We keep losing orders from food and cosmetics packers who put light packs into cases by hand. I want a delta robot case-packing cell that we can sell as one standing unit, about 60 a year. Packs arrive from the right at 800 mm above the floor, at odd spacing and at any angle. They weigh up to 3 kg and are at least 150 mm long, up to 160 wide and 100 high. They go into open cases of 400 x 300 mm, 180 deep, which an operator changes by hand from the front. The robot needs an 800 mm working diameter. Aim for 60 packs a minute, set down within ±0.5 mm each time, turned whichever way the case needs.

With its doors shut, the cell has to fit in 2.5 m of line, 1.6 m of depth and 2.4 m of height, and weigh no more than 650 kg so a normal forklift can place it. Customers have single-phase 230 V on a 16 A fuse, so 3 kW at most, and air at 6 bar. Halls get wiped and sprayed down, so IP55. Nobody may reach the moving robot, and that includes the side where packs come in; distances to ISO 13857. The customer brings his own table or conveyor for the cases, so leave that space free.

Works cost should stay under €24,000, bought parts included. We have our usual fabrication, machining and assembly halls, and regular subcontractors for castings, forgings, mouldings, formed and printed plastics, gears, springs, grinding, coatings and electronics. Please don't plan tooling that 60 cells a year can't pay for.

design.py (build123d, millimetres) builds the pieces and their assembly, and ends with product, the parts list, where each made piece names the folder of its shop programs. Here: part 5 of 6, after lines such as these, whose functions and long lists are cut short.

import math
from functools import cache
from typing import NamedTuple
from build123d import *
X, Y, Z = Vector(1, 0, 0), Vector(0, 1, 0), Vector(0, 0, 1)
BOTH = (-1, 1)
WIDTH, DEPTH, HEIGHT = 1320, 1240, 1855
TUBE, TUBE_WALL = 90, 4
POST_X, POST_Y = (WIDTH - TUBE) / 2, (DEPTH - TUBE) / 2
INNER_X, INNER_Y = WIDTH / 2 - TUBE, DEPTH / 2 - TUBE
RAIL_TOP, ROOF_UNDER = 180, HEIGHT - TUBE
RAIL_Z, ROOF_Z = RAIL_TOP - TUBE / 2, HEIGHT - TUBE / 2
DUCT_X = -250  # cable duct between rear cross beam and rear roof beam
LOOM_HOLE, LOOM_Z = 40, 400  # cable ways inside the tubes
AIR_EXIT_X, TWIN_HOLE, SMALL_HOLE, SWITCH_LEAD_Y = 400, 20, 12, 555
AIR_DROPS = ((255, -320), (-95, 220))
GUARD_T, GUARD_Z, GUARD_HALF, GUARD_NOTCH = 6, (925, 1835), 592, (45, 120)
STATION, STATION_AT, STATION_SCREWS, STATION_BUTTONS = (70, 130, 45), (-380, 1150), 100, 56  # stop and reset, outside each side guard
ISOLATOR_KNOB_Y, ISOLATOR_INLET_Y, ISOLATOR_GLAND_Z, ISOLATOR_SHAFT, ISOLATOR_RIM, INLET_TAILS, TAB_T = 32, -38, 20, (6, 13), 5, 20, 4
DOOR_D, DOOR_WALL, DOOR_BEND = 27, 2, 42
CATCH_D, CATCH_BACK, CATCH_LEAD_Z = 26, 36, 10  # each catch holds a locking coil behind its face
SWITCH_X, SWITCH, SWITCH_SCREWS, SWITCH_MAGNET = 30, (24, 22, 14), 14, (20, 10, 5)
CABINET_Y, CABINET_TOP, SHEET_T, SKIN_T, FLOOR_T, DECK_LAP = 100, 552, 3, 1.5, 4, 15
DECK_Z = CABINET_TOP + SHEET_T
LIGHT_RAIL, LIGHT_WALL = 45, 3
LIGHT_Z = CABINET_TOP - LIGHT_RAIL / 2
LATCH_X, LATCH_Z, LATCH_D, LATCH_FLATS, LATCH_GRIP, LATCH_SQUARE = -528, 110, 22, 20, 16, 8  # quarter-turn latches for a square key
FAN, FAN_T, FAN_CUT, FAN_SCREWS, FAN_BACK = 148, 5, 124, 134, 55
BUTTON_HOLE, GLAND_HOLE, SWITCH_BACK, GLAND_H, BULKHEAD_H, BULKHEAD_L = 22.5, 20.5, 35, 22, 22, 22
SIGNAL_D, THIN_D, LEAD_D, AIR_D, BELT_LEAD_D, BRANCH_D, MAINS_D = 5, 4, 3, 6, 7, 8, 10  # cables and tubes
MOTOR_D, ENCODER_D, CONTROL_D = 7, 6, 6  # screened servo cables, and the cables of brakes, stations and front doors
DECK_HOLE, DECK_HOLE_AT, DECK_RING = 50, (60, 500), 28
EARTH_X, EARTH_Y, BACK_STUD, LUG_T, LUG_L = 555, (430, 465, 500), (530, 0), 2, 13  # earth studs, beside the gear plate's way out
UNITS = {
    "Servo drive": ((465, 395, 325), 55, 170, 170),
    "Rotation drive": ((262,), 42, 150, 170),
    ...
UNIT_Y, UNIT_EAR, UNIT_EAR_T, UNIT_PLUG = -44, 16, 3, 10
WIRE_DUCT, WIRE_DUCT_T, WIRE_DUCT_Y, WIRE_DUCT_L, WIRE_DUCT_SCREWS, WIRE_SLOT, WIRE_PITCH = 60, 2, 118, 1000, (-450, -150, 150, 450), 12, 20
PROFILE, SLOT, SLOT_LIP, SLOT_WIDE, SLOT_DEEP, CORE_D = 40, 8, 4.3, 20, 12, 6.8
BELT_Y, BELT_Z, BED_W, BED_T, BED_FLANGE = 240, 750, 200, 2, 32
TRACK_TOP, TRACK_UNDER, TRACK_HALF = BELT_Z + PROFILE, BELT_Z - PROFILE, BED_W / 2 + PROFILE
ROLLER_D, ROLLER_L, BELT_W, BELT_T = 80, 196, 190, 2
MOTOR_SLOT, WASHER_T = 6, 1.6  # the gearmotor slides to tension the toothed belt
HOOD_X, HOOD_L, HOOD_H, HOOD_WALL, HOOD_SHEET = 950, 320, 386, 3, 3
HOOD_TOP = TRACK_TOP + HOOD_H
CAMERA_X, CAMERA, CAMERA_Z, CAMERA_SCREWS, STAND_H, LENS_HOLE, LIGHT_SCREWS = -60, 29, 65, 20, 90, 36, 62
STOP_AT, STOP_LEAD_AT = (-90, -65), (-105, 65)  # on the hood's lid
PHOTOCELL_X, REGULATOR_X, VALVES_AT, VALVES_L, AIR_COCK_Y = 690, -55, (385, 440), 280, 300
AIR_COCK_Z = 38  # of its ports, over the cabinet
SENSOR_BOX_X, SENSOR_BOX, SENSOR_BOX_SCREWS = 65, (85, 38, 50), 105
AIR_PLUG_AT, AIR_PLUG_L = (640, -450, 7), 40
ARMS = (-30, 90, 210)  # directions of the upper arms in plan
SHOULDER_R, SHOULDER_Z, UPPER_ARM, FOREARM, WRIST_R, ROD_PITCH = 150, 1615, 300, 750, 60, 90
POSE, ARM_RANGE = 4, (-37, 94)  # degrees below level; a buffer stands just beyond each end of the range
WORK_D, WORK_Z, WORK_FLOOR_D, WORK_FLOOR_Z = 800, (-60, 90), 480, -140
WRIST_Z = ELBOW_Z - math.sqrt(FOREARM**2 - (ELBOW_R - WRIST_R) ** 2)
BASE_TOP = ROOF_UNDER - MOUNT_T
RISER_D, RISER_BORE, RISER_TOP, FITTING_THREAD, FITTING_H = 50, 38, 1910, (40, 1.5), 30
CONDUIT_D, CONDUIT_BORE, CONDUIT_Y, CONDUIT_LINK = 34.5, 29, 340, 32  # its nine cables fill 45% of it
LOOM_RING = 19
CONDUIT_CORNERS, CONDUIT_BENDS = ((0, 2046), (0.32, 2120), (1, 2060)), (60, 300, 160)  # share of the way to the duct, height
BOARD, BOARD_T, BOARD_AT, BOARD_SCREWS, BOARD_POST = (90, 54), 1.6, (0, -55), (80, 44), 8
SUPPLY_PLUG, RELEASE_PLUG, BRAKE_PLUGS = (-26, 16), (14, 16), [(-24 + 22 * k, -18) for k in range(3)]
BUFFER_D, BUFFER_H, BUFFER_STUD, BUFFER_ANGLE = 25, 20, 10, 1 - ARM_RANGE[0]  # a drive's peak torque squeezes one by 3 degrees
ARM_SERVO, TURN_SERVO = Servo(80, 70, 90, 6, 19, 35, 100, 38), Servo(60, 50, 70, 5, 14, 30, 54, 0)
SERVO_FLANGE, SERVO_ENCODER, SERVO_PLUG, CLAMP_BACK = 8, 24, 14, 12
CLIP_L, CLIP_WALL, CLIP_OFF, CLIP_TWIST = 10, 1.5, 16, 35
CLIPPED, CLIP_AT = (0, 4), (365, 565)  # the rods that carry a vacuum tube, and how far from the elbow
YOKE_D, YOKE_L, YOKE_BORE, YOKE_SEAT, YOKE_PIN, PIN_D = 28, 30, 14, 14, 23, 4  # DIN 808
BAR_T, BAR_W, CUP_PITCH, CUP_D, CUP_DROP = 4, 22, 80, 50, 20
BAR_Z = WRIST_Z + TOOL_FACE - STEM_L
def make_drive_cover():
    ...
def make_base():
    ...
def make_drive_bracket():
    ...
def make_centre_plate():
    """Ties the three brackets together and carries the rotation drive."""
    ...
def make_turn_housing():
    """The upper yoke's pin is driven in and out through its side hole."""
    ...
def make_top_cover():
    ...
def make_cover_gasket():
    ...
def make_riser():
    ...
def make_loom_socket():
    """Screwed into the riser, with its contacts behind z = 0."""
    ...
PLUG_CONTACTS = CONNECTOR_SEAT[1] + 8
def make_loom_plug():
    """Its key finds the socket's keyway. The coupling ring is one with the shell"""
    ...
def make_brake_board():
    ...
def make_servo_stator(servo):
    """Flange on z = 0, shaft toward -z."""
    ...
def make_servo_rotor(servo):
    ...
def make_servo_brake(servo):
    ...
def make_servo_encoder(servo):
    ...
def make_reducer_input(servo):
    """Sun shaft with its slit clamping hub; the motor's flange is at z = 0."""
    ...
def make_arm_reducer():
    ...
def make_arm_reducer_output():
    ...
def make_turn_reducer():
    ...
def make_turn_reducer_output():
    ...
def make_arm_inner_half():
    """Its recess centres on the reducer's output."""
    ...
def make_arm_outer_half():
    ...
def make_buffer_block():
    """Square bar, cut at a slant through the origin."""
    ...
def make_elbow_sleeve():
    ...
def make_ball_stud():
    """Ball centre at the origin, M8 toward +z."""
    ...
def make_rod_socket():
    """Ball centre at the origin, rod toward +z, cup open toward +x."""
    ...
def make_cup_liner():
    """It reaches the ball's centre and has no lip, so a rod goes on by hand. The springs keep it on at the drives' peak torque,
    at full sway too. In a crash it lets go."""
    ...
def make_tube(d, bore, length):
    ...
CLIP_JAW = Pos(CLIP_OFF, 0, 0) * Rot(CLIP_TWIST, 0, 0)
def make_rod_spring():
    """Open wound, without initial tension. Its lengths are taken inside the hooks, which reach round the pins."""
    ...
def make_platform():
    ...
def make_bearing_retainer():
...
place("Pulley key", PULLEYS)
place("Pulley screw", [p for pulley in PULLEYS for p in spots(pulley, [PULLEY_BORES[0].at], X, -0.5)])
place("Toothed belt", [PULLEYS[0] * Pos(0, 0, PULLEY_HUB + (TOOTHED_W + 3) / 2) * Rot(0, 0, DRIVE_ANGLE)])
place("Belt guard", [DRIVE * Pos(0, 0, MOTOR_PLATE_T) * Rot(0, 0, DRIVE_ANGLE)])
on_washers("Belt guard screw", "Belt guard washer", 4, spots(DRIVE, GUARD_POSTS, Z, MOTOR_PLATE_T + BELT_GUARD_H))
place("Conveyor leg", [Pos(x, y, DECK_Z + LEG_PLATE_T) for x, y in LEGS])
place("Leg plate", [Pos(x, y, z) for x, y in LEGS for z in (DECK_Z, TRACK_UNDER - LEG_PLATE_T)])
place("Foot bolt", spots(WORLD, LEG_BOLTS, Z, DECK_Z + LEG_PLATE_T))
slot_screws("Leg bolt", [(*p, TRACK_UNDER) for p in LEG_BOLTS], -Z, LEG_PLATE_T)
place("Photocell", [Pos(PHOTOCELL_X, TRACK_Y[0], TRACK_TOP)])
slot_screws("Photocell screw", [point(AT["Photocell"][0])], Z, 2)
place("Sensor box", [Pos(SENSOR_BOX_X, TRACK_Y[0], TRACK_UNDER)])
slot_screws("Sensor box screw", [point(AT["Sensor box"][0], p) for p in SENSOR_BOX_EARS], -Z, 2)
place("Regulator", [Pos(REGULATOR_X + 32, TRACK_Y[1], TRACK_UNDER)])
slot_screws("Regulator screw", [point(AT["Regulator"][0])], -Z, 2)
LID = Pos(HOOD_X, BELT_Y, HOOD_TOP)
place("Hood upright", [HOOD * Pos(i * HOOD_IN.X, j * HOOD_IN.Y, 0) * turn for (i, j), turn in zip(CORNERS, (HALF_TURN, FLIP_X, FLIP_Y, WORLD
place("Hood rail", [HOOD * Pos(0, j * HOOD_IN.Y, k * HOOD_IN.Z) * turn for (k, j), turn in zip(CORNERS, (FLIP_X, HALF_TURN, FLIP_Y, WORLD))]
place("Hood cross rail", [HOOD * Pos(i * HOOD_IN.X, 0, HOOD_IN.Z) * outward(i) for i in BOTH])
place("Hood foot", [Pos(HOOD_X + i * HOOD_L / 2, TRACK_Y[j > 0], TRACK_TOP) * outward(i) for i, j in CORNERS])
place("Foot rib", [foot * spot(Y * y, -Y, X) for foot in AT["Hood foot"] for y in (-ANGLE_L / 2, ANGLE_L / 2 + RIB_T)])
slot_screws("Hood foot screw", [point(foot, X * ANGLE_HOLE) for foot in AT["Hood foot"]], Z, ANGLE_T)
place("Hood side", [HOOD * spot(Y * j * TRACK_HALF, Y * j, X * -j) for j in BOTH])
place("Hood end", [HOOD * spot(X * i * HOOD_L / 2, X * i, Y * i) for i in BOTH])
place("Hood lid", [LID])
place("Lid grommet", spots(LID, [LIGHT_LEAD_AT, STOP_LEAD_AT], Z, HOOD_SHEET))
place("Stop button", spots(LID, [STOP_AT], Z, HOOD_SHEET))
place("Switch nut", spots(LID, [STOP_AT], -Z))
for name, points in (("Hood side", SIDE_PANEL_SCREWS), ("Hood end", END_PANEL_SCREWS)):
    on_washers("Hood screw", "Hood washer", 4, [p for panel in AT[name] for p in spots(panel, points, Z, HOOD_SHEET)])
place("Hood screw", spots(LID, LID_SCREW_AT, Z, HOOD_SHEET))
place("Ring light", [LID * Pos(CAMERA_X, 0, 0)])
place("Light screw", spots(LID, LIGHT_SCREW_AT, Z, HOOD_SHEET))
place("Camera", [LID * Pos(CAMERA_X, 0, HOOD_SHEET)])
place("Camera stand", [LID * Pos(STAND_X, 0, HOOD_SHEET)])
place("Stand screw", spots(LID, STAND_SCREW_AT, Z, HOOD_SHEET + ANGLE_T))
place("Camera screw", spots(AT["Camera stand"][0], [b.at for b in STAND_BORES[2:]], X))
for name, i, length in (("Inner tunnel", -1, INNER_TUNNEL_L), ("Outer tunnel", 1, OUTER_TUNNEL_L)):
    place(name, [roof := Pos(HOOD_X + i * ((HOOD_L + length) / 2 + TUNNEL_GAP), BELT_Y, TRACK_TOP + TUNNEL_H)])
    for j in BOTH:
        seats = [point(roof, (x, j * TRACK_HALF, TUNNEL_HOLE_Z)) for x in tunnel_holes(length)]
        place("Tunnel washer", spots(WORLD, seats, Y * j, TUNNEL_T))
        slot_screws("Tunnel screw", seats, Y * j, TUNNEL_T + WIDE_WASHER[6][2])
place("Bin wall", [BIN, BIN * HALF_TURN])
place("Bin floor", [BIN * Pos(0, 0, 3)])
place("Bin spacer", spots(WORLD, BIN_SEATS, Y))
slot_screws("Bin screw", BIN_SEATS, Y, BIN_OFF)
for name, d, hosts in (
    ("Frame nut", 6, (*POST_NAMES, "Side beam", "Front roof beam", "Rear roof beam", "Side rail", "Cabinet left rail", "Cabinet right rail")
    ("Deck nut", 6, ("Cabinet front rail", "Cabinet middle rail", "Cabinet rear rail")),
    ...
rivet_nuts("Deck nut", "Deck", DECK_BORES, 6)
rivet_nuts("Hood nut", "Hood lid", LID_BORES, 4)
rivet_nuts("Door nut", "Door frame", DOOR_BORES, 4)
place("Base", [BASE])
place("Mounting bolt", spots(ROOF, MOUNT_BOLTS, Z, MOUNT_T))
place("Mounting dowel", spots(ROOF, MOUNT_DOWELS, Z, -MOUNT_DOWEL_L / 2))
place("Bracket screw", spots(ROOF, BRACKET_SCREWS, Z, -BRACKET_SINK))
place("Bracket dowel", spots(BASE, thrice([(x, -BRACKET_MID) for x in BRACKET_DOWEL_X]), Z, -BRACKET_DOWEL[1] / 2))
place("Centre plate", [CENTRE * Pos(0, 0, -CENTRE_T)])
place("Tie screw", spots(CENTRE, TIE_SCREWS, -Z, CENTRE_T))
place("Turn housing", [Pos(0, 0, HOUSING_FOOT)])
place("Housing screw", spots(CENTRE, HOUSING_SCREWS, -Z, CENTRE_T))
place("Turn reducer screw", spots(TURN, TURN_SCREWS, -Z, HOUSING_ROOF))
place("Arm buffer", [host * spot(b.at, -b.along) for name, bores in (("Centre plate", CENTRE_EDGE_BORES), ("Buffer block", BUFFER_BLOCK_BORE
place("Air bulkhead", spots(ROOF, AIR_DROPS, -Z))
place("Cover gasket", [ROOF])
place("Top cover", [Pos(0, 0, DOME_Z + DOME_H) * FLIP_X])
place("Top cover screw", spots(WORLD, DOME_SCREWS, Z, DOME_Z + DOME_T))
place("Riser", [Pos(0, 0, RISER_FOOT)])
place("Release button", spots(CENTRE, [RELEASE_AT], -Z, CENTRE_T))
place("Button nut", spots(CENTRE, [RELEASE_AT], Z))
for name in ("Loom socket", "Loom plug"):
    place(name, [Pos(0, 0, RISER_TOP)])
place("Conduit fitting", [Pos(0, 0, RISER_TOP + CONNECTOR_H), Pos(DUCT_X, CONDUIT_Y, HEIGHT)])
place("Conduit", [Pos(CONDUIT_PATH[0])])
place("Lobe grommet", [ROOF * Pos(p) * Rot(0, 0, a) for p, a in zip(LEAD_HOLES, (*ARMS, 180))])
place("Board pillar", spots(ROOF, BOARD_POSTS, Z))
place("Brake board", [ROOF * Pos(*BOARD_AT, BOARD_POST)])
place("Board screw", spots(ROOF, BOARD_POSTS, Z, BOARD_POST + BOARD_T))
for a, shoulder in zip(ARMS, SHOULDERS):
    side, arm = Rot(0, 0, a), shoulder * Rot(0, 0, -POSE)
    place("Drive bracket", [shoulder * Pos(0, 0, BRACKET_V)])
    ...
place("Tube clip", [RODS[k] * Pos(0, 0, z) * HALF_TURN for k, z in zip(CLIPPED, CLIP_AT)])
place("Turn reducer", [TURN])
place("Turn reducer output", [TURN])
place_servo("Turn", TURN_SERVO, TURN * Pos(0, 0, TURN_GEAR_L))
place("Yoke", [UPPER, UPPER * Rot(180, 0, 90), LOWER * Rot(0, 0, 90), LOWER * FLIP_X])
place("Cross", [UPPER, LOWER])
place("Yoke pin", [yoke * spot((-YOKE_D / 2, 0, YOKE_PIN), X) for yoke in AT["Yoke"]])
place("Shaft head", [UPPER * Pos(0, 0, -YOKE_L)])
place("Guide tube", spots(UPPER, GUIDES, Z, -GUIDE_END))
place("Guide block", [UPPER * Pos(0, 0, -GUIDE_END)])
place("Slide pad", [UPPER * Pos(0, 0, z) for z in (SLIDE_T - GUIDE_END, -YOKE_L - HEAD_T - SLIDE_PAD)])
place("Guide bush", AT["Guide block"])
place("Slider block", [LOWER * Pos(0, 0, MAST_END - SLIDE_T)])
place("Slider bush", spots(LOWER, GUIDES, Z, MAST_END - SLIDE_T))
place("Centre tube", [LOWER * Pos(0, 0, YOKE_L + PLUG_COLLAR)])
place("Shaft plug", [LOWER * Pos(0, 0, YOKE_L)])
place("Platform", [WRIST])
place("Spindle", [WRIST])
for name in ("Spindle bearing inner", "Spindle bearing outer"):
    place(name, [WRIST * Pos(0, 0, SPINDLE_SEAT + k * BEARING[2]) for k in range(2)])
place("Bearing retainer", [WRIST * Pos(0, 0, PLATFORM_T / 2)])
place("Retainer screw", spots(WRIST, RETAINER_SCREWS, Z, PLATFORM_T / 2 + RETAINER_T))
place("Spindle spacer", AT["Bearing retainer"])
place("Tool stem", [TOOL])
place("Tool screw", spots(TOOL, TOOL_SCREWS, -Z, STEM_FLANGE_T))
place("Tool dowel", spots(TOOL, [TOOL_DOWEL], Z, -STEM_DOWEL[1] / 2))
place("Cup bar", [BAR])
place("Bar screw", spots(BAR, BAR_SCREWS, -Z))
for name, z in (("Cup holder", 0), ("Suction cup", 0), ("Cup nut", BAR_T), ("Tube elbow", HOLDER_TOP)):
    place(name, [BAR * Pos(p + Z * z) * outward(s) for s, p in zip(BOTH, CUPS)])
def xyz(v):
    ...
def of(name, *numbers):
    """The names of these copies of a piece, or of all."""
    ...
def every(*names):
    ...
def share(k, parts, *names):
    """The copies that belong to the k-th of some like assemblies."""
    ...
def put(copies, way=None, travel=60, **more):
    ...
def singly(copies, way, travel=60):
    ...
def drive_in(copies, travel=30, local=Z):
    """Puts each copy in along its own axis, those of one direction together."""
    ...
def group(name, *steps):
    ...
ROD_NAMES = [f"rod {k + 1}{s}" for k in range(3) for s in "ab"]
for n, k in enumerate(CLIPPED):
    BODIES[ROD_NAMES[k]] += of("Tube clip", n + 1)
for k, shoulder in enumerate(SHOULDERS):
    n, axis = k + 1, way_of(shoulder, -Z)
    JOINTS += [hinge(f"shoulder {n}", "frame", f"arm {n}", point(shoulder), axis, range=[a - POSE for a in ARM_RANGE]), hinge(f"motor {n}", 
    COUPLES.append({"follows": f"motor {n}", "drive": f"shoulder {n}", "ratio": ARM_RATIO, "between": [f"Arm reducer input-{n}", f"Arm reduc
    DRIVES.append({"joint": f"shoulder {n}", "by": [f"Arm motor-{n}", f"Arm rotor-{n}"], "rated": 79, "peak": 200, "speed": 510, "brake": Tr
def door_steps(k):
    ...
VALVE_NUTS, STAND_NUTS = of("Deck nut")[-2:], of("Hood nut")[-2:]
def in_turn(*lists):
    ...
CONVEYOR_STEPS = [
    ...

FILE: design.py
    *[
        step
        for k, name in enumerate(("Head", "Tail"))
        for step in group(
            f"{name.lower()} roller unit",
            put(of(f"{name} shaft")),
            drive_in(of("Roller hub", 2 * k + 1), 110),
            put(of(f"{name} roller"), Y, 2 * ROLLER_L),
            drive_in(of("Roller hub", 2 * k + 2), 110),
            drive_in(share(k, 2, "End block"), 90),
            [s for n in (2 * k + 1, 2 * k + 2) for s in put(of("Roller bearing inner", n) + of("Roller bearing outer", n), way_of(ENDS[n - 1]))],
            (put(of("Take-up screw"), X, 120) + put(of("Take-up nut")[:4], -X) + put(of("Take-up nut")[4:], -X)) * k,
        )
    ],
    *[step for k in range(4) for step in group(f"leg {k + 1}", put(of("Conveyor leg", k + 1)), put(of("Leg plate", 2 * k + 1), -Z), put(of("Leg plate", 2 * k + 2), Z))],
    *group(
        "conveyor",
        put(of("Slider bed")),
        put(["@rail 2"], Y),
        drive_in(of("Bed screw", 4, 5, 6)),
        put(["@rail 1"], -Y),
        drive_in(of("Bed screw", 1, 2, 3)),
        put(["@head roller unit"], -X),
        put(["@tail roller unit"], X),
        drive_in(of("Block bolt"), 110),
        put(of("Belt"), in_place="wound"),  # laid round its rollers open, and spliced there with a hot press
        drive_in(of("Bearing shim"), 45),
        drive_in(every("Bearing cap", "Encoder cap", "Motor plate")),
        put(every("Belt encoder", "Encoder hub"), -Y),
        drive_in(of("Encoder screw"), 45),
        drive_in(every("Cap screw", "Motor plate screw")),
        put(every("Gearmotor", "Gearmotor shaft"), -Y),
        drive_in(every("Gearmotor washer", "Motor gland")),
        drive_in(of("Gearmotor screw")),
        drive_in(of("Pulley key"), local=X),
        put(of("Pulley"), Y),
        drive_in(of("Pulley screw"), 12),
        put(of("Toothed belt"), in_place="wound"),  # slipped over the pulleys while the gearmotor is slid in
        put(of("Belt guard"), Y),
        drive_in(of("Belt guard washer")),
        drive_in(of("Belt guard screw"), 50),
        singly([f"@leg {n}" for n in (1, 2, 3, 4)], -Z),
        drive_in(of("Leg bolt")),
        put(every("Regulator", "Sensor box"), -Z),
        drive_in(every("Regulator screw", "Sensor box screw"), 70),
    ),
    *put(["@conveyor"], path=[[0, 0, 120], [2200, 0, 0]]),
    *drive_in(of("Foot bolt")),
    *group("bin", put(of("Bin floor")), put(of("Bin wall", 1), -Y), put(of("Bin wall", 2), Y), put(of("Bin spacer"), -Y)),
    *put(["@bin"], Y),
    *drive_in(of("Bin screw"), 250),
    *group(
        "hood",
        put(of("Hood upright", 1)),
        put(of("Hood rail", 1, 2), X),
        put(of("Hood upright", 2), X),
        put(of("Hood cross rail"), Y),
        put(of("Hood upright", 3, 4), Y),
        put(of("Hood rail", 3, 4), Y),
        drive_in(of("Hood foot"), local=X),
        drive_in(of("Foot rib"), 50, X),
        drive_in(of("Hood nut")[:-2]),
        group(
            "lid",
            put(of("Hood lid")),
            put(every("Lid grommet", "Stop button") + STAND_NUTS, Z),
            put(of("Ring light") + of("Switch nut"), -Z),
            drive_in(of("Light screw")),
            put(of("Camera stand"), Z),
            drive_in(of("Stand screw")),
            put(of("Camera"), Z),
            drive_in(of("Camera screw")),
        ),
        put(["@lid"], Z),
        drive_in(every("Hood side", "Hood end")),
        drive_in(of("Hood washer")),
        drive_in(of("Hood screw")),
    ),
    *put(["@hood"], Z),
    *put(of("Photocell"), Z),
    *drive_in(every("Hood foot screw", "Photocell screw")),
    *put(every("Inner tunnel", "Outer tunnel"), Z, 170),
    *in_turn(of("Tunnel washer"), of("Tunnel screw")),
]
GUARD_STEPS = [
    *put(every("Post knob", "Beam knob"), -Z),
    *[
        step
        for k, (i, guard) in enumerate(zip(BOTH, every("Side guard", "Isolator guard")))
        for step in group(
            f"guard {k + 1}",
            put([guard]),
            put(of("Seam strip", k + 1), -Z, 30),
            put(share(k, 2, "Station box", "Station stop", "Station reset"), X * i),
            drive_in(share(k, 2, "Station washer")),
            drive_in(share(k, 2, "Station screw")),
        )
        + put([f"@guard {k + 1}"], X * i, 80)
    ],
    *put(of("Lower guard"), path=[[0, 0, -SEAM_GROOVE], [-80, 0, 0]]),
    *put(of("Infeed guard"), path=[[0, 0, -SEAM_GROOVE], [850, 0, 0]]),
    *drive_in(of("Guard washer")),
    *drive_in(every("Guard screw", "Door stop", "Door bumper")),
    *drive_in(of("Door catch")),
    *drive_in(of("Catch screw"), 80),
    *[step for k in range(2) for name in ("Door switch", "Switch screw") for step in drive_in(share(k, 2, name), 80)],
    *[step for k in range(4) for step in door_steps(k)],
    *put(of("Air plug"), X, 150),
]


def reach(x, y, z, turn, belt):
    """Joint values that move the platform by (x, y, z) from where it is drawn."""
    move = {"rotation": turn, "belt drive": belt}
    for n, a in enumerate(ARMS, 1):
        p = Vector(x, y, WRIST_Z + z - SHOULDER_Z).rotate(Axis.Z, -a) + X * (WRIST_R - SHOULDER_R)
        flat = math.hypot(p.X, p.Z)
        angle = math.atan2(-p.Z, p.X) - math.acos((p.length**2 + UPPER_ARM**2 - FOREARM**2) / (2 * UPPER_ARM * flat))
        move[f"shoulder {n}"] = round(math.degrees(angle) - POSE, 1)
    return move


# The cups rise to 127 over the belt, which lifts a pack of 100 by 27
PACK_H = 60
ON_BELT = TRACK_TOP + BELT_T + PACK_H - (BAR_Z - BAR_T - CUP_DROP)
LOW, HIGH = WORK_Z
PICKS = []
for x, angle, across_d, low, caught, turn in ((180, 235, WORK_D, LOW, 0, 180), (-160, -45, WORK_FLOOR_D, WORK_FLOOR_Z, -20, -180)):
    case = tuple(X.rotate(Axis.Z, angle) * across_d / 2)[:2]
    PICKS += [(x + 40, BELT_Y, HIGH, caught), (x, BELT_Y, ON_BELT, caught), (x - 30, BELT_Y, HIGH, caught), (*case, HIGH, turn), (*case, low, turn), (*case, HIGH, turn)]
PICKS.append((0, 0, 0, 0))
SHOW = [{"move": reach(*pick, belt=90 * (k + 1)), "seconds": 0.5} for k, pick in enumerate(PICKS)]


# ================================================================ Cables and tubes
def strand(corners, radii, offset):
    """The (corner, radius) list of one cable that lies beside the middle line of a bundle."""
    corners, offset = [Vector(c) for c in corners], Vector(offset)
    out = [(corners[0] + offset, 0)]
    for a, b, c, r in zip(corners, corners[1:], corners[2:], radii):
        come, go = (b - a).normalized(), (c - b).normalized()
        normal, angle = come.cross(go).normalized(), come.get_angle(go)
        inward = offset.dot(normal.cross(come))
        out.append((b + offset - come * inward * math.tan(math.radians(angle) / 2), r - inward))
        offset = offset.rotate(Axis((0, 0, 0), normal), angle)
    return [*out, (corners[-1] + offset, 0)]


def cable(d, *corners, finish="black rubber", then=()):
    """A cable on the frame; a corner that has no radius of its own is bent at 3.3 diameters."""
    corners = [(Vector(c[0]), c[1]) if isinstance(c, tuple) and len(c) == 2 else (Vector(c), 0) for c in corners]
    points = [(corners[0][0], corners[1][0] - corners[0][0])]
    for (a, _), (b, r), (c, _) in zip(corners, corners[1:], corners[2:]):
        come, go, r = (b - a).normalized(), (c - b).normalized(), r or 3.3 * d
        half = math.radians(come.get_angle(go)) / 2
        if half > 0.005:
            points += [(b - come * r * math.tan(half), come), (b + (go - come).normalized() * r * (1 / math.cos(half) - 1), come + go), (b + go * r * math.tan(half), go)]
    points.append((corners[-1][0], corners[-1][0] - corners[-2][0]))
    return {"d": d, "finish": finish, "through": [[body, xyz(p), xyz(Vector(way).normalized())] for body, p, way in [*[("frame", *p) for p in points], *then]]}


def level(p, z):
    return Vector(Vector(p).X, Vector(p).Y, z)


def terminal(name, x=0, y=0, number=1):
    """A plug in the front of a unit."""
    return point(AT[name][number - 1], (x, y, UNITS[name][3] + UNIT_PLUG))


def down_to(end, z):
    return [level(end, z), end]


def plugged(end, y):
    return [Vector(end.X, y, end.Z), end]


def ducted(d, a, b, out, lane, finish="black rubber"):
    """On the gear plate: from the top of one unit, through the duct, to the top of another. An end is (unit, x on it, copy);
    the wire runs out from the plate, and lane over the duct's middle."""
    ends = [(round((UNITS[name][0][n - 1] + x) / WIRE_PITCH) * WIRE_PITCH, UNIT_Y + UNITS[name][2] / 2) for name, x, n in ((*end, 1)[:3] for end in (a, b))]
    corners = [ends[0], (ends[0][0], WIRE_DUCT_Y + lane), (ends[1][0], WIRE_DUCT_Y + lane), ends[1]]
    return cable(d, *[point(GEAR, (*p, out)) for p in corners], finish=finish)


def row_terminal(slot):
    """In the underside of the terminal row: four tiers, the mains and their earth first."""
    _, wide, high, _ = UNITS["Terminal row"]
    return point(AT["Terminal row"][0], (12 - wide / 2 + slot // 4 * 21, -high / 2, 20 + slot % 4 * 11))


def to_row(slot, x):
    """Down to the cabinet's floor at x, along it, and up into the terminal row."""
    end, z = row_terminal(slot), RAIL_TOP + 8 + slot // 4 * 2
    return [Vector(x, end.Y, z), *down_to(end, z)]


def arm_plug(k, z):
    return point(AT["Arm motor"][k], (0, ARM_SERVO.size / 2 + SERVO_PLUG, z))


def turn_plug(x, z):
    return point(AT["Turn motor"][0], (x, TURN_SERVO.size / 2 + SERVO_PLUG, z))


def board_plug(x, y):
    return point(AT["Brake board"][0], (x, y, BOARD_T))


def loom_place(slot):
    """Eight cables lie round the ninth."""
    return Vector() if slot is None else X.rotate(Axis.Z, 45 * slot - 101) * LOOM_RING / 2


def robot_loom(slot):
    """From the cabinet up the left rear post, through roof beam, duct and conduit, to the robot's plug."""
    middle = [(0, 0, RISER_TOP + PLUG_CONTACTS), *CONDUIT_PATH[1:-1], (DUCT_X, CONDUIT_Y, ROOF_Z), (DUCT_X, POST_Y, ROOF_Z), (-POST_X, POST_Y, ROOF_Z), (-POST_X, POST_Y, LOOM_Z), (-INNER_X, POST_Y, LOOM_Z)]
    return strand(middle, [*CONDUIT_BENDS, 32, 40, 40, 40], loom_place(slot))[::-1]


def post_loom(*middle, offset):
    """From the cabinet up the right rear post and on along the roof beam."""
    return strand([(INNER_X - 10, POST_Y, LOOM_Z), (POST_X, POST_Y, LOOM_Z), (POST_X, POST_Y, ROOF_Z), *middle], [38] * 3, offset)


def from_plug(start, loom):
    mouth = loom[0][0]
    return [*plugged(start, mouth.Y)[::-1], Vector(start.X, mouth.Y, mouth.Z), *loom[1:-1]]


def from_row(slot, loom):
    mouth = loom[0][0]
    x = math.copysign(INNER_X - 30, mouth.X)
    return [*to_row(slot, x)[::-1], Vector(x, mouth.Y, RAIL_TOP + 70), Vector(x, mouth.Y, mouth.Z), *loom[1:-1]]


def to_the_robot(d, slot, start, z, *inside):
    """One cable from a drive's plug, or a place in the terminal row, to the robot's plug, and one from the socket down to z and on."""
    loom = robot_loom(slot)
    first = from_plug(start, loom) if isinstance(start, Vector) else from_row(start, loom)
    return [cable(d, *first, loom[-1]), cable(d, level(loom_place(slot), RISER_TOP), level(loom_place(slot), z), *inside)]


def lobe_way(k, slot):
    return point(AT["Lobe grommet"][k], LOBE_WAYS[slot][:2])


def into_lobe(k, slot, plug, z):
    hole = lobe_way(k, slot)
    return [level(hole, z), level(hole, plug.Z + 24), *down_to(plug, plug.Z + 24)]


def deck_way(slot):
    return point(AT["Deck grommet"][0], DECK_WAYS[slot][:2])


def through_deck(slot, z, end):
    """Down through the deck's grommet to a unit's plug, or to a place in the terminal row."""
    hole = deck_way(slot)
    rest = [level(hole, 470), *plugged(end, max(hole.Y, end.Y + 40))] if isinstance(end, Vector) else [level(hole, RAIL_TOP + 40), *to_row(end, hole.X)]
    return [level(hole, z), *rest]


SPREAD_Z = BASE_TOP + 28
SERVO_DRIVES = [*[("Servo drive", n) for n in (1, 2, 3)], ("Rotation drive", 1)]
BLUE, GREY, EARTH = "#1f9be0 plastic", "grey plastic", "#9ac21c plastic"

# Rails
#   230 V 16 A: inlet socket, isolator, terminal row, breaker, filter; from there to the power supply, and through the contactor to the drives
#     and the inverter; 3 x 2.5 mm2, and 3 x 1.5 mm2 in the branches
#   24 V 10 A from the power supply, with an electronic fuse on each output: controller and pendant 2 A, brakes 1.5 A, valves and fan 0.7 A,
#     light, camera, sensors, safety relay and door locks 2 A
#   Earth: from the inlet to the earth terminal, which bonds rail and gear plate, and on to its own stud in the welded frame;
#     from two more studs to deck and back panel; and in its cable to each drive and motor
# Cables and tubes are tied to the rails that they follow; the ties are left off
# The robot's nine cables part at the connector on its riser; those of the frame are drawn in from there
# Cables from outside end on the units' plugs or on the terminal row, so the gear plate comes out with its own wiring whole
# Loads
#   Arm motors 1 to 3 (5.1 A, 15 A peak): servo drives 1 to 3, 4 x 0.75 mm2; their encoders: the same drives, 6 x 0.2 mm2
#   Turn motor (1.6 A, 4.8 A peak) and its encoder: the rotation drive, the same cables
#   Brakes 1 to 3 (0.5 A each): brake board J3 to J5, over 6 x 0.5 mm2. Each is fed through the safety relay's delayed contact and then the
#     brake contact of its own drive, which closes only while that motor holds. The release button on J2 feeds all three through diodes
#   Belt motor (0.5 A): the inverter; belt encoder, camera, light, valves and pendant socket: the controller
#   Three stop buttons, four door switches, the line socket and the pendant's stop and enabling switch: the safety relay
#   Four door locks (0.25 A each) and their holding-force monitors: the safety relay, 8 x 0.25 mm2
# Stopping, category 1
#   The relay tells the controller at once, which brakes along the path at 17 m/s2 at most: what the cups and the rods carry with 3 kg.
#   That takes 0.2 s from the fastest pick, and 0.32 s from the top speed. After 0.5 s the delayed contacts drop the brakes,
#   the drives' torque and the contactor
# Doors
#   They are locked while the drives can have torque. A stop button asks for them, and the relay frees them 1 s after its delayed contacts
#   have opened, so a hand only meets a robot that stands. A door that is forced opens its switch, and stops the robot in the same way.
#   If the supply fails the locks let go, but the spring brakes stop the arms within 0.1 s
# Starting
#   The relay closes again only on a reset button, outside the guards, with all four doors shut and locked and the contactor's mirror contact closed
CABLES = []

for k, slots in enumerate(((0, 1), (3, 4), (6, 7))):
    plugs = (ARM_SERVO.stator_l - 14, ARM_SERVO.stator_l + ARM_SERVO.brake_l + SERVO_ENCODER / 2 - 1)
    for lead, (d, slot, z) in enumerate(zip((MOTOR_D, ENCODER_D), slots, plugs)):
        CABLES += to_the_robot(d, slot, terminal("Servo drive", 20 * lead - 10, 25, k + 1), SPREAD_Z, *into_lobe(k, lead, arm_plug(k, z), SPREAD_Z))
    start = board_plug(*BRAKE_PLUGS[k])
    CABLES.append(cable(THIN_D, start, level(start, SPREAD_Z + 10), *into_lobe(k, 2, arm_plug(k, ARM_SERVO.stator_l + ARM_SERVO.brake_l / 2), SPREAD_Z + 10)))
for lead, (d, slot, z) in enumerate(((MOTOR_D, 2, TURN_SERVO.stator_l - 14), (ENCODER_D, 5, TURN_SERVO.stator_l + SERVO_ENCODER / 2 - 1))):
    hole = lobe_way(3, lead)
    plug = turn_plug(hole.X, z)
    CABLES += to_the_robot(d, slot, terminal("Rotation drive", 20 * lead - 10, 25), SPREAD_Z, level(hole, SPREAD_Z), level(hole, plug.Z), plug)
RELEASE, RELEASE_WAY = point(AT["Release button"][0], -Z * SWITCH_BACK), lobe_way(3, 2)
CABLES += [
    *to_the_robot(CONTROL_D, None, 16, SPREAD_Z + 6, *down_to(board_plug(*SUPPLY_PLUG), SPREAD_Z + 6)),
    cable(THIN_D, RELEASE, RELEASE + Z * 40, level(RELEASE_WAY, RELEASE.Z + 100), level(RELEASE_WAY, SPREAD_Z + 14), *down_to(board_plug(*RELEASE_PLUG), SPREAD_Z + 14)),
]

# On the gear plate
CABLES += [
    ducted(MAINS_D, ("Terminal row", -35), ("Breaker", -10), 22, 14),
    ducted(MAINS_D, ("Breaker", 10), ("Mains filter", -15), 22, 14),
    ducted(MAINS_D, ("Mains filter", 5), ("Contactor", 0), 34, 14),
    ducted(BRANCH_D, ("Mains filter", -15), ("Power supply", 0), 38, 4),
    ducted(MAINS_D, ("Contactor", 0), ("Rotation drive", 0), 47, 14),
    ducted(BRANCH_D, ("Contactor", 0), ("Belt inverter", -10), 12, 22),
    ducted(SIGNAL_D, ("Power supply", 20), ("Controller", -80), 20, -6, GREY),
    ducted(SIGNAL_D, ("Power supply", -20), ("Safety relay", 15), 20, -6, GREY),
    ducted(SIGNAL_D, ("Power supply", -20), ("Terminal row", 45), 28, -6, GREY),
    ducted(THIN_D, ("Safety relay", -25), ("Contactor", 0), 20, -12, GREY),
    ducted(BRANCH_D, ("Safety relay", -5), ("Terminal row", 25), 46, 3, GREY),
    ducted(THIN_D, ("Safety relay", 15), ("Rotation drive", 0), 28, -12, GREY),
    ducted(SIGNAL_D, ("Safety relay", 15), ("Controller", -60), 36, -6, GREY),
    ducted(BRANCH_D, ("Controller", -40), ("Terminal row", 5), 12, 6, GREY),
    ducted(SIGNAL_D, ("Controller", 80), ("Rotation drive", 0), 20, -6, GREY),
    ducted(THIN_D, ("Controller", 60), ("Belt inverter", 10), 36, -12, GREY),
    *[ducted(THIN_D, ("Terminal row", -15), ("Servo drive", 15, n), 36 + 5 * n, -16, GREY) for n in (1, 2, 3)],
]
for k, ((a, m), (b, n)) in enumerate(zip(SERVO_DRIVES, SERVO_DRIVES[1:])):
    CABLES += [ducted(d, (a, 0, m), (b, 0, n), out + k % 2 * d, lane, finish) for d, out, lane, finish in ((BRANCH_D, 13, 10, "black rubber"), (THIN_D, 28, -12, GREY), (SIGNAL_D, 36, -6, GREY))]

# From the isolator down the post and along the side rail; earth; fan
INSIDE_X, MAINS_X = INNER_X + 15, WIDTH / 2 - 12
OUTLET, MAINS_GLAND, FAN_LEAD = point(AT["Mains gland"][0], -Z * 10), point(AT["Mains gland"][1]), point(AT["Filter fan"][0], (-55, 0, -FAN_BACK))
LUGS = [point(lug, (LUG_L, 0, LUG_T)) for lug in AT["Earth lug"]]
ALONG_THE_FRAME = [OUTLET - Z * 90, (MAINS_X, 6 - INNER_Y, OUTLET.Z - 220), (MAINS_X, 6 - INNER_Y, RAIL_TOP + 6), (MAINS_X, -20, RAIL_TOP + 6), (MAINS_GLAND.X + 58, CABINET_Y + FACE, RAIL_TOP + 20)]
BACK_STRAP = [("cabinet door", LUGS[4] + Vector(-110, -35, -40), Z), ("cabinet door", LUGS[4] + Vector(-40, -40, 0), X), ("cabinet door", LUGS[4], Y)]
CABLES += [
    cable(MAINS_D, *[point(AT["Mains socket"][0], -Z * (SWITCH_BACK + z)) for z in (0, INLET_TAILS)]),
    cable(MAINS_D, OUTLET, *ALONG_THE_FRAME, MAINS_GLAND + X * 58, Vector(INSIDE_X, MAINS_GLAND.Y, MAINS_GLAND.Z), *to_row(1, INSIDE_X)),
    cable(SIGNAL_D, row_terminal(3), level(row_terminal(3), RAIL_TOP + 45), *down_to(LUGS[0], RAIL_TOP + 45), finish=EARTH),
    cable(SIGNAL_D, LUGS[3], LUGS[1], finish=EARTH),
    cable(SIGNAL_D, LUGS[2], level(LUGS[2], 265), level(LUGS[4] + Vector(-70, -45), 265), finish=EARTH, then=BACK_STRAP),
    cable(THIN_D, FAN_LEAD, Vector(-INSIDE_X, FAN_LEAD.Y, FAN_LEAD.Z), *to_row(17, -INSIDE_X), finish=GREY),
]


def through_side(gland, slot):
    """In at a gland, round the gear plate's end, and on to the terminal row."""
    hole = point(gland)
    x = math.copysign(INSIDE_X, hole.X)
    return [point(gland, Z * 48), Vector(x, hole.Y, hole.Z), *to_row(slot, x)]


# Sockets for the pendant and for a line's guards, whose input is bridged at the terminal row while the cell stands alone;
# the stations' cables run down the front posts and along the side rails, outside the guards
for slot, socket in enumerate(AT["Signal socket"], 4):
    start = point(socket, -Z * SWITCH_BACK)
    CABLES.append(cable(BRANCH_D, start, Vector(INSIDE_X, start.Y, start.Z), *to_row(slot, INSIDE_X), finish=GREY))
for i, station, gland, slot in zip(BOTH, AT["Station box"], AT["Side gland"][1::2], (14, 6)):
    start, hole, edge = point(station, (0, -STATION[1] / 2 - GLAND_H, STATION[2] / 2)), point(gland), i * (WIDTH / 2 + GUARD_T + CONTROL_D / 2 + 1)
    down = [start - Z * 60, (edge, 5 - INNER_Y, GUARD_Z[0] - 80), (edge, 5 - INNER_Y, RAIL_TOP), (edge, CABINET_Y + FACE, RAIL_TOP), Vector(hole.X + i * 48, hole.Y - 40, hole.Z - 50)]
    CABLES.append(cable(CONTROL_D, start, *down, *through_side(gland, slot), finish="#27406e plastic"))

# Door switches and locks, in series two by two: the front pairs along the left rail, the rear pairs through the roof beam
SWITCH_BACKS = [[point(switch, (x, SWITCH[1] / 2, SWITCH[2] / 2)) for x in (-5, 5)] for switch in AT["Door switch"]]
LOCK_BACKS = [[point(catch, (x, CATCH_D, CATCH_LEAD_Z)) for x in (-5, 5)] for catch in AT["Door catch"]]
RAIL_SIDE, HUNG_Z, BEHIND_RAIL = INNER_X - 6, ROOF_UNDER - SWITCH[2] / 2, 8 - INNER_Y
for (a, _), (_, b), j in zip(SWITCH_BACKS[::2], SWITCH_BACKS[1::2], BOTH):
    CABLES.append(cable(LEAD_D, a, a - Y * j * 14, (a + b) / 2 - Vector(0, j * 22, 16), b - Y * j * 14, b))
FRONT_LEAD, REAR_LEAD = SWITCH_BACKS[0][1], SWITCH_BACKS[2][1]
DOWN_THE_POST = [(FRONT_LEAD.X, -POST_Y, HUNG_Z), (-RAIL_SIDE + 24, -POST_Y, HUNG_Z), (-RAIL_SIDE, 6 - INNER_Y, HUNG_Z), (-RAIL_SIDE, 6 - INNER_Y, RAIL_Z), (-RAIL_SIDE, -260, RAIL_Z), (-RAIL_SIDE, -120, RAIL_TOP + 14)]
REAR_LOOM, LOCK_LOOM = (post_loom((0, POST_Y, ROOF_Z), offset=(0, y, 0)) for y in (-10, 11))
SWITCH_WAY, LOCK_WAY = (point(AT["Switch grommet"][0], way[:2]) for way in SWITCH_WAYS)
INTO_THE_BEAM = [level(SWITCH_WAY, ROOF_Z), level(SWITCH_WAY, HUNG_Z - 16), (REAR_LEAD.X, SWITCH_LEAD_Y + 10, HUNG_Z - 16), REAR_LEAD - Y * 28, REAR_LEAD]
(FRONT_LOCK, LEFT_LINK), (RIGHT_LINK, _), (_, REAR_LINK), (LAST_LINK, REAR_LOCK) = LOCK_BACKS


def over_the_rail(start, z):
    return [start, Vector(start.X, BEHIND_RAIL, start.Z), Vector(start.X, BEHIND_RAIL, z)]


UNDER_THE_BEAM = [level(LOCK_WAY, ROOF_Z), level(LOCK_WAY, ROOF_UNDER - 35), (REAR_LOCK.X, INNER_Y, ROOF_UNDER - 35), REAR_LOCK - Y * 30, REAR_LOCK]
ALONG_THE_RAILS = [(-RAIL_SIDE, BEHIND_RAIL, RAIL_Z - 15), (-RAIL_SIDE, -240, RAIL_Z - 15), (-RAIL_SIDE, -80, RAIL_TOP + 8), (-WIDTH / 2 - 8, 85, RAIL_TOP + 6)]
CABLES += [
    cable(CONTROL_D, FRONT_LEAD, *DOWN_THE_POST, (-WIDTH / 2 - 14, 70, RAIL_TOP + 14), *through_side(AT["Side gland"][0], 12)),
    cable(LEAD_D, *from_row(8, REAR_LOOM), *INTO_THE_BEAM),
    cable(CONTROL_D, *over_the_rail(FRONT_LOCK, RAIL_Z - 15), *ALONG_THE_RAILS, *through_side(AT["Side gland"][2], 13)),
    cable(SIGNAL_D, *over_the_rail(LEFT_LINK, RAIL_Z), *over_the_rail(RIGHT_LINK, RAIL_Z)[::-1]),
    cable(SIGNAL_D, *from_row(9, LOCK_LOOM), *UNDER_THE_BEAM),
    cable(SIGNAL_D, REAR_LINK, REAR_LINK - Y * 62, LAST_LINK - Y * 62, LAST_LINK),
]

# On the deck
HOOD_BACK, TRAY_Z = BELT_Y + TRACK_HALF + 12, DECK_Z + 30
MOTOR_BOX, ENCODER_EXIT = point(AT["Gearmotor"][0], MOTOR_ENTRY + X * 10), point(AT["Belt encoder"][0], (0, 19, 24))
CAMERA_TOP, LIGHT_EXIT, CELL_TOP = point(AT["Camera"][0], Z * (CAMERA_Z + 37)), point(AT["Ring light"][0], (0, 39, -16)), point(AT["Photocell"][0], (-12, 0, 66))
VALVE_PORTS = [point(AT["Valve terminal"][0], (20 - VALVES_L / 2, y, z)) for y, z in ((-22, 30), (-5, 50), (12, 30), (26, 30))]
COCK_PORT, REGULATOR_IN, REGULATOR_OUT = point(AT["Air cock"][0], (-15, 0, AIR_COCK_Z)), point(AT["Regulator"][0], (-12, 0, -30)), point(AT["Regulator"][0], (-32, 20, -30))
LIGHT_HOLE, PLUG_PORT, COCK_INLET = point(LID, LIGHT_LEAD_AT), point(AT["Air plug"][0], Z * AIR_PLUG_L), point(AT["Air cock"][0], (105, 0, AIR_COCK_Z))
BOX_IN, BOX_OUT = (point(AT["Sensor box"][0], p - Z * SENSOR_BOX[2] / 2) for p in (X * SENSOR_BOX[0] / 2, Y * SENSOR_BOX[1] / 2))
STOP, STOP_HOLE = point(AT["Stop button"][0], -Z * SWITCH_BACK), point(LID, STOP_LEAD_AT)
DOWN_THE_HOOD = [(STOP_HOLE.X, HOOD_BACK, HOOD_TOP + 22), (STOP_HOLE.X, HOOD_BACK, BELT_Z + 15), (320, HOOD_BACK, BELT_Z + 15), (210, 442, 680)]
SLOT_Z, SLOT_IN_Y, SLOT_OUT_Y, SLOT_EXIT_X = BELT_Z - PROFILE / 2, BELT_Y - TRACK_HALF + SLOT_DEEP / 2, CELL_TOP.Y - 26, BOX_IN.X + 90
ALONG_THE_SLOT = [(CELL_TOP.X - 60, SLOT_OUT_Y, SLOT_Z), (CELL_TOP.X - 120, SLOT_IN_Y, SLOT_Z), (SLOT_EXIT_X + 60, SLOT_IN_Y, SLOT_Z), (SLOT_EXIT_X, SLOT_OUT_Y, SLOT_Z), (SLOT_EXIT_X, SLOT_OUT_Y, BOX_IN.Z)]

CABLES += [
    cable(THIN_D, STOP, STOP - Z * 18, level(STOP_HOLE, STOP.Z - 18), STOP_HOLE + Z * 22, *DOWN_THE_HOOD, *through_deck(8, 680, 15)),
    cable(BELT_LEAD_D, MOTOR_BOX, MOTOR_BOX + X * 80, Vector(-250, 290, TRAY_Z), Vector(-110, 290, TRAY_Z), *through_deck(4, TRAY_Z, terminal("Belt inverter", 0, 45))),
    cable(SIGNAL_D, ENCODER_EXIT, level(ENCODER_EXIT, TRACK_UNDER - 12), (ENCODER_EXIT.X, 320, TRACK_UNDER - 12), (ENCODER_EXIT.X, 320, DECK_Z + 5), (-500, 440, DECK_Z + 5), (-100, 440, DECK_Z + 5), *through_deck(5, TRAY_Z, terminal("Controller", -60, 55))),
    cable(SIGNAL_D, CAMERA_TOP, CAMERA_TOP + Z * 20, Vector(CAMERA_TOP.X, HOOD_BACK, CAMERA_TOP.Z + 20), Vector(CAMERA_TOP.X, HOOD_BACK, BELT_Z), Vector(330, HOOD_BACK, BELT_Z), Vector(220, 430, 660), *through_deck(7, 660, terminal("Controller", -30, 55))),
    cable(THIN_D, LIGHT_EXIT, level(LIGHT_HOLE, LIGHT_EXIT.Z), LIGHT_HOLE + Z * 20, Vector(LIGHT_HOLE.X - 8, HOOD_BACK, HOOD_TOP + 20), Vector(LIGHT_HOLE.X - 8, HOOD_BACK, BELT_Z + 8), Vector(325, HOOD_BACK, BELT_Z + 8), Vector(215, 436, 670), *through_deck(3, 670, terminal("Controller", 0, 55))),
    cable(THIN_D, CELL_TOP, CELL_TOP + Z * 46, level(ALONG_THE_SLOT[0], CELL_TOP.Z + 46), *ALONG_THE_SLOT, BOX_IN + X * 45, BOX_IN),
    cable(THIN_D, BOX_OUT, BOX_OUT + Y * 120, *through_deck(6, 630, terminal("Controller", 30, 55))),
    cable(SIGNAL_D, VALVE_PORTS[0], VALVE_PORTS[0] - X * 50, *through_deck(0, TRAY_Z, terminal("Controller", 60, 55))),
    cable(8, PLUG_PORT, PLUG_PORT + Y * 30, (RAIL_SIDE - 20, -330, 40), ((RAIL_SIDE, -500, RAIL_Z), 32), (RAIL_SIDE, -200, RAIL_TOP + 14), (COCK_INLET.X + 32, 60, RAIL_TOP + 14), level(COCK_INLET + X * 32, 300), COCK_INLET + X * 32, COCK_INLET, finish=BLUE),
    cable(8, COCK_PORT, COCK_PORT - X * 50, (500, COCK_PORT.Y, TRACK_UNDER - 20), (130, COCK_PORT.Y, TRACK_UNDER - 20), REGULATOR_IN + X * 70, REGULATOR_IN, finish=GREY),
    cable(8, REGULATOR_OUT, REGULATOR_OUT + Y * 55, VALVE_PORTS[1] - X * 110, VALVE_PORTS[1], finish=GREY),
]

# Two vacuum tubes of flexible polyurethane, 6 x 4: up the right rear post, over the roof, down to a clip on a forearm, and in a short loop to the tool.
# The runs to the clips, 790 and 920, reach the far rim of the working range. The loops, 620 and 420, hang no lower than the cups,
# and wind round the stem for a whole turn of the tool each way
RUNS_OF_AIR = (
    ([((308, -415, 1640), (0, -1, -1)), ((225, -515, 1495), (-0.9, 0, -1))], [((178, -400, 1420), (-0.1, 1, -0.2)), ((182, -245, 1375), (0, 1, -0.6))]),
    ([((-155, 340, 1545), (-0.3, 0.5, -1)), ((-205, 310, 1310), (0, -0.8, -1))], [((-190, 50, 1225), (0.1, -1, -0.4))]),
)
LOOPS_OF_AIR = (
    [((245, -245, 1095), (0.1, 0, -1)), ((215, -150, 950), (-0.6, 1, -0.5))],
    [((-135, 55, 1030), (0.1, 1, -0.5)), ((-125, 135, 965), (0, 0, -1)), ((-118, 70, 915), (0.1, -1, -0.1))],
)
for k, (drop, (hung, carried), loop, clip) in enumerate(zip(AIR_DROPS, RUNS_OF_AIR, LOOPS_OF_AIR, AT["Tube clip"])):
    loom = post_loom((AIR_EXIT_X, POST_Y, ROOF_Z), (AIR_EXIT_X, POST_Y, HEIGHT + 24), offset=ROOF_WAYS[k][:2])
    hole, port, elbow, rod = deck_way(1 + k), VALVE_PORTS[2 + k], AT["Tube elbow"][1 - k], ROD_NAMES[CLIPPED[k]]
    start = [port, port - X * 50, level(hole, TRAY_Z), level(hole, LIGHT_Z - 5), Vector(INNER_X - 21, loom[0][0].Y - 30, LIGHT_Z - 5), Vector(INNER_X - 21, loom[0][0].Y, LOOM_Z)]
    clipped = [(point(clip * CLIP_JAW, Z * s * CLIP_L / 2), way_of(clip * CLIP_JAW)) for s in BOTH]
    end = [(point(elbow, (ELBOW_FITTING[1], 0, ELBOW_FITTING[0])), way_of(elbow, -X))]
    free = [(body, *p) for body, points in (("frame", hung), (rod, carried + clipped), ("platform", loop), ("tool", end)) for p in points]
    CABLES.append(cable(AIR_D, *start, *loom[1:], level(drop, HEIGHT + 24), level(drop, BASE_TOP - BULKHEAD_H), finish=BLUE, then=free))


FLOWS = [{"of": "air", "bar": 0.8, "in": xyz(point(cup, Z * (1 - CUP_DROP))), "out": xyz(point(elbow, (ELBOW_FITTING[1] - 1, 0, ELBOW_FITTING[0]))), "bore": 2.5} for cup, elbow in zip(AT["Suction cup"], AT["Tube elbow"])]

if __name__ == "__main__":
    assembly = Compound(
        children=[
            *[p * make_member("Front left post") for p in AT["Front left post"]],  # Front left post
            *[p * make_member("Front right post") for p in AT["Front right post"]],  # Front right post
            *[p * make_member("Rear left post") for p in AT["Rear left post"]],  # Rear left post
            *[p * make_member("Rear right post") for p in AT["Rear right post"]],  # Rear right post
            *[p * make_member("Front roof beam") for p in AT["Front roof beam"]],  # Front roof beam
            *[p * make_member("Rear roof beam") for p in AT["Rear roof beam"]],  # Rear roof beam
            *[p * make_member("Side beam") for p in AT["Side beam"]],  # Side beam
            *[p * make_member("Side rail") for p in AT["Side rail"]],  # Side rail
            *[p * make_member("Front rail") for p in AT["Front rail"]],  # Front rail
            *[p * make_member("Middle rail") for p in AT["Middle rail"]],  # Middle rail
            *[p * make_member("Rear rail") for p in AT["Rear rail"]],  # Rear rail
            *[p * make_member("Front cross beam") for p in AT["Front cross beam"]],  # Front cross beam
            *[p * make_member("Rear cross beam") for p in AT["Rear cross beam"]],  # Rear cross beam
            *[p * make_member("Cable duct") for p in AT["Cable duct"]],  # Cable duct
            *[p * make_member("Knee brace") for p in AT["Knee brace"]],  # Knee brace
            *[p * make_member("Cabinet post") for p in AT["Cabinet post"]],  # Cabinet post
            *[p * make_member("Cabinet left rail") for p in AT["Cabinet left rail"]],  # Cabinet left rail
            *[p * make_member("Cabinet right rail") for p in AT["Cabinet right rail"]],  # Cabinet right rail
            *[p * make_member("Cabinet front rail") for p in AT["Cabinet front rail"]],  # Cabinet front rail
            *[p * make_member("Cabinet middle rail") for p in AT["Cabinet middle rail"]],  # Cabinet middle rail
            *[p * make_member("Cabinet rear rail") for p in AT["Cabinet rear rail"]],  # Cabinet rear rail
            *[p * make_member("Conveyor leg") for p in AT["Conveyor leg"]],  # Conveyor leg
            *[p * make_member("Hood upright") for p in AT["Hood upright"]],  # Hood upright
            *[p * make_member("Hood rail") for p in AT["Hood rail"]],  # Hood rail
            *[p * make_member("Hood cross rail") for p in AT["Hood cross rail"]],  # Hood cross rail
            *[p * make_foot_plate() for p in AT["Foot plate"]],  # Foot plate
            *[p * make_mounting_plate() for p in AT["Mounting plate"]],  # Mounting plate
            *[p * make_buffer_block() for p in AT["Buffer block"]],  # Buffer block
            *[p * make_louvre_panel() for p in AT["Louvre panel"]],  # Louvre panel
            *[p * make_splash_baffle() for p in AT["Splash baffle"]],  # Splash baffle
            *[p * make_cabinet_floor() for p in AT["Cabinet floor"]],  # Cabinet floor
            *[p * make_deck() for p in AT["Deck"]],  # Deck
            *[p * make_back_panel() for p in AT["Back panel"]],  # Back panel
            *[p * make_back_rib() for p in AT["Back rib"]],  # Back rib
            *[p * make_latch_keeper() for p in AT["Latch keeper"]],  # Latch keeper
            *[p * make_plate_upright() for p in AT["Plate upright"]],  # Plate upright
            *[p * make_gear_plate() for p in AT["Gear plate"]],  # Gear plate
            *[p * make_isolator_plate() for p in AT["Isolator plate"]],  # Isolator plate
            *[p * make_door_frame() for p in AT["Door frame"]],  # Door frame
            *[p * make_door_grip() for p in AT["Door grip"]],  # Door grip
            *[p * make_hinge_rod() for p in AT["Hinge rod"]],  # Hinge rod
            *[p * make_door_pivot() for p in AT["Door pivot"]],  # Door pivot
            *[p * make_hinge_block() for p in AT["Hinge block"]],  # Hinge block
            *[p * make_slider_bed() for p in AT["Slider bed"]],  # Slider bed
            *[p * make_leg_plate() for p in AT["Leg plate"]],  # Leg plate
            *[p * make_bearing_retainer() for p in AT["Bearing retainer"]],  # Bearing retainer
            *[p * make_cabinet_left_side() for p in AT["Cabinet left side"]],  # Cabinet left side
            *[p * make_cabinet_right_side() for p in AT["Cabinet right side"]],  # Cabinet right side
            *[p * make_side_guard() for p in AT["Side guard"]],  # Side guard
            *[p * make_isolator_guard() for p in AT["Isolator guard"]],  # Isolator guard
            *[p * make_lower_guard() for p in AT["Lower guard"]],  # Lower guard
            *[p * make_infeed_guard() for p in AT["Infeed guard"]],  # Infeed guard
            *[p * make_inner_tunnel() for p in AT["Inner tunnel"]],  # Inner tunnel
            *[p * make_outer_tunnel() for p in AT["Outer tunnel"]],  # Outer tunnel
            *[p * make_roof_pane() for p in AT["Roof pane"]],  # Roof pane
            *[p * make_door_pane() for p in AT["Door pane"]],  # Door pane

            *[p * make_door_strike() for p in AT["Door strike"]],  # Door strike
            *[p * make_conveyor_rail() for p in AT["Conveyor rail"]],  # Conveyor rail
            *[p * make_hood_foot() for p in AT["Hood foot"]],  # Hood foot
            *[p * make_camera_stand() for p in AT["Camera stand"]],  # Camera stand
            *[p * make_end_block() for p in AT["End block"]],  # End block
            *[p * make_roller() for p in AT["Head roller"]],  # Head roller
            *[p * make_roller() for p in AT["Tail roller"]],  # Tail roller
            *[p * make_roller_hub() for p in AT["Roller hub"]],  # Roller hub
            *[p * make_head_shaft() for p in AT["Head shaft"]],  # Head shaft
            *[p * make_tail_shaft() for p in AT["Tail shaft"]],  # Tail shaft
            *[p * make_motor_plate() for p in AT["Motor plate"]],  # Motor plate
            *[p * make_bin_spacer() for p in AT["Bin spacer"]],  # Bin spacer
            *[p * make_spindle_spacer() for p in AT["Spindle spacer"]],  # Spindle spacer
            *[p * make_tool_stem() for p in AT["Tool stem"]],  # Tool stem
            *[p * make_riser() for p in AT["Riser"]],  # Riser
            *[p * make_bearing_cap() for p in AT["Bearing cap"]],  # Bearing cap
            *[p * make_encoder_cap() for p in AT["Encoder cap"]],  # Encoder cap
            *[p * make_hood_lid() for p in AT["Hood lid"]],  # Hood lid
            *[p * make_foot_rib() for p in AT["Foot rib"]],  # Foot rib
            *[p * make_cup_bar() for p in AT["Cup bar"]],  # Cup bar
            *[p * make_top_cover() for p in AT["Top cover"]],  # Top cover
            *[p * make_hood_side() for p in AT["Hood side"]],  # Hood side
            *[p * make_hood_end() for p in AT["Hood end"]],  # Hood end
            *[p * make_bin_wall() for p in AT["Bin wall"]],  # Bin wall
            *[p * make_bin_floor() for p in AT["Bin floor"]],  # Bin floor
            *[p * make_belt_guard() for p in AT["Belt guard"]],  # Belt guard
            *[p * make_base() for p in AT["Base"]],  # Base
            *[p * make_centre_plate() for p in AT["Centre plate"]],  # Centre plate
            *[p * make_turn_housing() for p in AT["Turn housing"]],  # Turn housing
            *[p * make_drive_cover() for p in AT["Drive cover"]],  # Drive cover
            *[p * make_cover_gasket() for p in AT["Cover gasket"]],  # Cover gasket
            *[p * make_brake_board() for p in AT["Brake board"]],  # Brake board
            *[p * make_drive_bracket() for p in AT["Drive bracket"]],  # Drive bracket
            *[p * make_arm_inner_half() for p in AT["Arm inner half"]],  # Arm inner half
            *[p * make_arm_outer_half() for p in AT["Arm outer half"]],  # Arm outer half
            *[p * make_rod_socket() for p in AT["Rod socket"]],  # Rod socket
            *[p * make_platform() for p in AT["Platform"]],  # Platform
            *[p * make_shaft_head() for p in AT["Shaft head"]],  # Shaft head
            *[p * make_guide_block() for p in AT["Guide block"]],  # Guide block
            *[p * make_slider_block() for p in AT["Slider block"]],  # Slider block
            *[p * make_slide_pad() for p in AT["Slide pad"]],  # Slide pad
            *[p * make_shaft_plug() for p in AT["Shaft plug"]],  # Shaft plug
            *[p * make_spindle() for p in AT["Spindle"]],  # Spindle
            *[p * make_elbow_sleeve() for p in AT["Elbow sleeve"]],  # Elbow sleeve
            *[p * make_ball_stud() for p in AT["Ball stud"]],  # Ball stud
            *[p * make_cup_liner() for p in AT["Cup liner"]],  # Cup liner
            *[p * make_rod_spring() for p in AT["Rod spring"]],  # Rod spring
            *[p * make_servo_stator(ARM_SERVO) for p in AT["Arm motor"]],  # Arm motor
            *[p * make_servo_rotor(ARM_SERVO) for p in AT["Arm rotor"]],  # Arm rotor
            *[p * make_servo_brake(ARM_SERVO) for p in AT["Arm brake"]],  # Arm brake
            *[p * make_servo_encoder(ARM_SERVO) for p in AT["Arm encoder"]],  # Arm encoder
            *[p * make_arm_reducer() for p in AT["Arm reducer"]],  # Arm reducer
            *[p * make_arm_reducer_output() for p in AT["Arm reducer output"]],  # Arm reducer output
            *[p * make_reducer_input(ARM_SERVO) for p in AT["Arm reducer input"]],  # Arm reducer input
            *[p * make_servo_stator(TURN_SERVO) for p in AT["Turn motor"]],  # Turn motor
            *[p * make_servo_rotor(TURN_SERVO) for p in AT["Turn rotor"]],  # Turn rotor
            *[p * make_servo_encoder(TURN_SERVO) for p in AT["Turn encoder"]],  # Turn encoder
            *[p * make_turn_reducer() for p in AT["Turn reducer"]],  # Turn reducer
            *[p * make_turn_reducer_output() for p in AT["Turn reducer output"]],  # Turn reducer output
            *[p * make_reducer_input(TURN_SERVO) for p in AT["Turn reducer input"]],  # Turn reducer input
            *[p * make_stud_part(13, 2, 10, 6) for p in AT["Hub plug"]],  # Hub plug
            *[p * make_stud_part(BUFFER_D, BUFFER_H, 6, BUFFER_STUD) for p in AT["Arm buffer"]],  # Arm buffer
            *[p * make_door_stop() for p in AT["Door stop"]],  # Door stop
            *[p * make_door_bumper() for p in AT["Door bumper"]],  # Door bumper
            *[p * make_stud_part(14, BULKHEAD_H, 10, BULKHEAD_L, 6.1, BULKHEAD_H + BULKHEAD_L) for p in AT["Air bulkhead"]],  # Air bulkhead
            *[p * make_stud_part(5.5, BOARD_POST, 3, 5, 3, 7) for p in AT["Board pillar"]],  # Board pillar
            *[p * make_loom_socket() for p in AT["Loom socket"]],  # Loom socket
            *[p * make_loom_plug() for p in AT["Loom plug"]],  # Loom plug
            *[p * make_gland(16, GLAND_H, (0, 0, BELT_LEAD_D)) for p in AT["Motor gland"]],  # Motor gland
            *[p * make_gland(20, GLAND_H, (0, 0, CONTROL_D)) for p in AT["Side gland"]],  # Side gland
            *[p * make_gland(20, GLAND_H, (0, 0, MAINS_D)) for p in AT["Mains gland"]],  # Mains gland
            *[p * make_nut(20, 26, 5) for p in AT["Gland nut"]],  # Gland nut
            *[p * make_isolator() for p in AT["Isolator"]],  # Isolator
            *[p * make_isolator_knob() for p in AT["Isolator knob"]],  # Isolator knob
            *[p * make_filter_fan() for p in AT["Filter fan"]],  # Filter fan
            *[p * make_seam_strip() for p in AT["Seam strip"]],  # Seam strip
            *[p * make_back_seal() for p in AT["Back seal"]],  # Back seal
            *[p * make_back_hinge() for p in AT["Back hinge"]],  # Back hinge
            *[p * make_back_leaf() for p in AT["Back leaf"]],  # Back leaf
            *[p * make_back_latch() for p in AT["Back latch"]],  # Back latch
            *[p * make_latch_spindle() for p in AT["Latch spindle"]],  # Latch spindle
            *[p * make_latch_cam() for p in AT["Latch cam"]],  # Latch cam
            *[p * make_nut(LATCH_D, 27, 5) for p in AT["Latch nut"]],  # Latch nut
            *[p * make_rivet_nut(6, TUBE_WALL) for p in AT["Frame nut"]],  # Frame nut
            *[p * make_rivet_nut(6, LIGHT_WALL) for p in AT["Deck nut"]],  # Deck nut
            *[p * make_rivet_nut(4, HOOD_WALL) for p in AT["Hood nut"]],  # Hood nut
            *[p * make_rivet_nut(4, DOOR_WALL + 0.65) for p in AT["Door nut"]],  # Door nut
            *[p * make_pulley_key() for p in AT["Pulley key"]],  # Pulley key
            *[p * make_screw("ISO4762", 8, 120) for p in AT["Take-up screw"]],  # Take-up screw
            *[p * make_tube(PIN_D + 0.06, 2.4, YOKE_D) for p in AT["Yoke pin"]],  # Yoke pin
            *[p * make_nut(8, 13, 4) for p in AT["Take-up nut"]],  # Take-up nut
            *[p * make_nut(6, 10, 5.2) for p in AT["Earth nut"]],  # Earth nut
            *[p * make_weld_stud() for p in AT["Earth stud"]],  # Earth stud
            *[p * make_weld_stud() for p in AT["Plate stud"]],  # Plate stud
            *[p * make_nut(6, 10, 5.2) for p in AT["Plate nut"]],  # Plate nut
            *[p * make_tube(12, 6.4, WASHER_T) for p in AT["Gearmotor washer"]],  # Gearmotor washer
            *[p * make_panel_head(40, 32) for p in AT["Stop button"]],  # Stop button
            *[p * make_station_box() for p in AT["Station box"]],  # Station box
            *[p * make_panel_head(40, 32) for p in AT["Station stop"]],  # Station stop
            *[p * make_panel_head(22, 14) for p in AT["Station reset"]],  # Station reset
            *[p * make_nut(22, 28, 5) for p in AT["Switch nut"]],  # Switch nut
            *[p * make_panel_head(14, 14, 16) for p in AT["Release button"]],  # Release button
            *[p * make_nut(16, 19, 5) for p in AT["Button nut"]],  # Button nut
            *[p * make_conduit_fitting() for p in AT["Conduit fitting"]],  # Conduit fitting
            *[p * make_conduit() for p in AT["Conduit"]],  # Conduit
            *[p * make_grommet(DECK_HOLE, SHEET_T, *DECK_WAYS) for p in AT["Deck grommet"]],  # Deck grommet
            *[p * make_filter_mat() for p in AT["Filter mat"]],  # Filter mat
            *[p * make_earth_lug() for p in AT["Earth lug"]],  # Earth lug
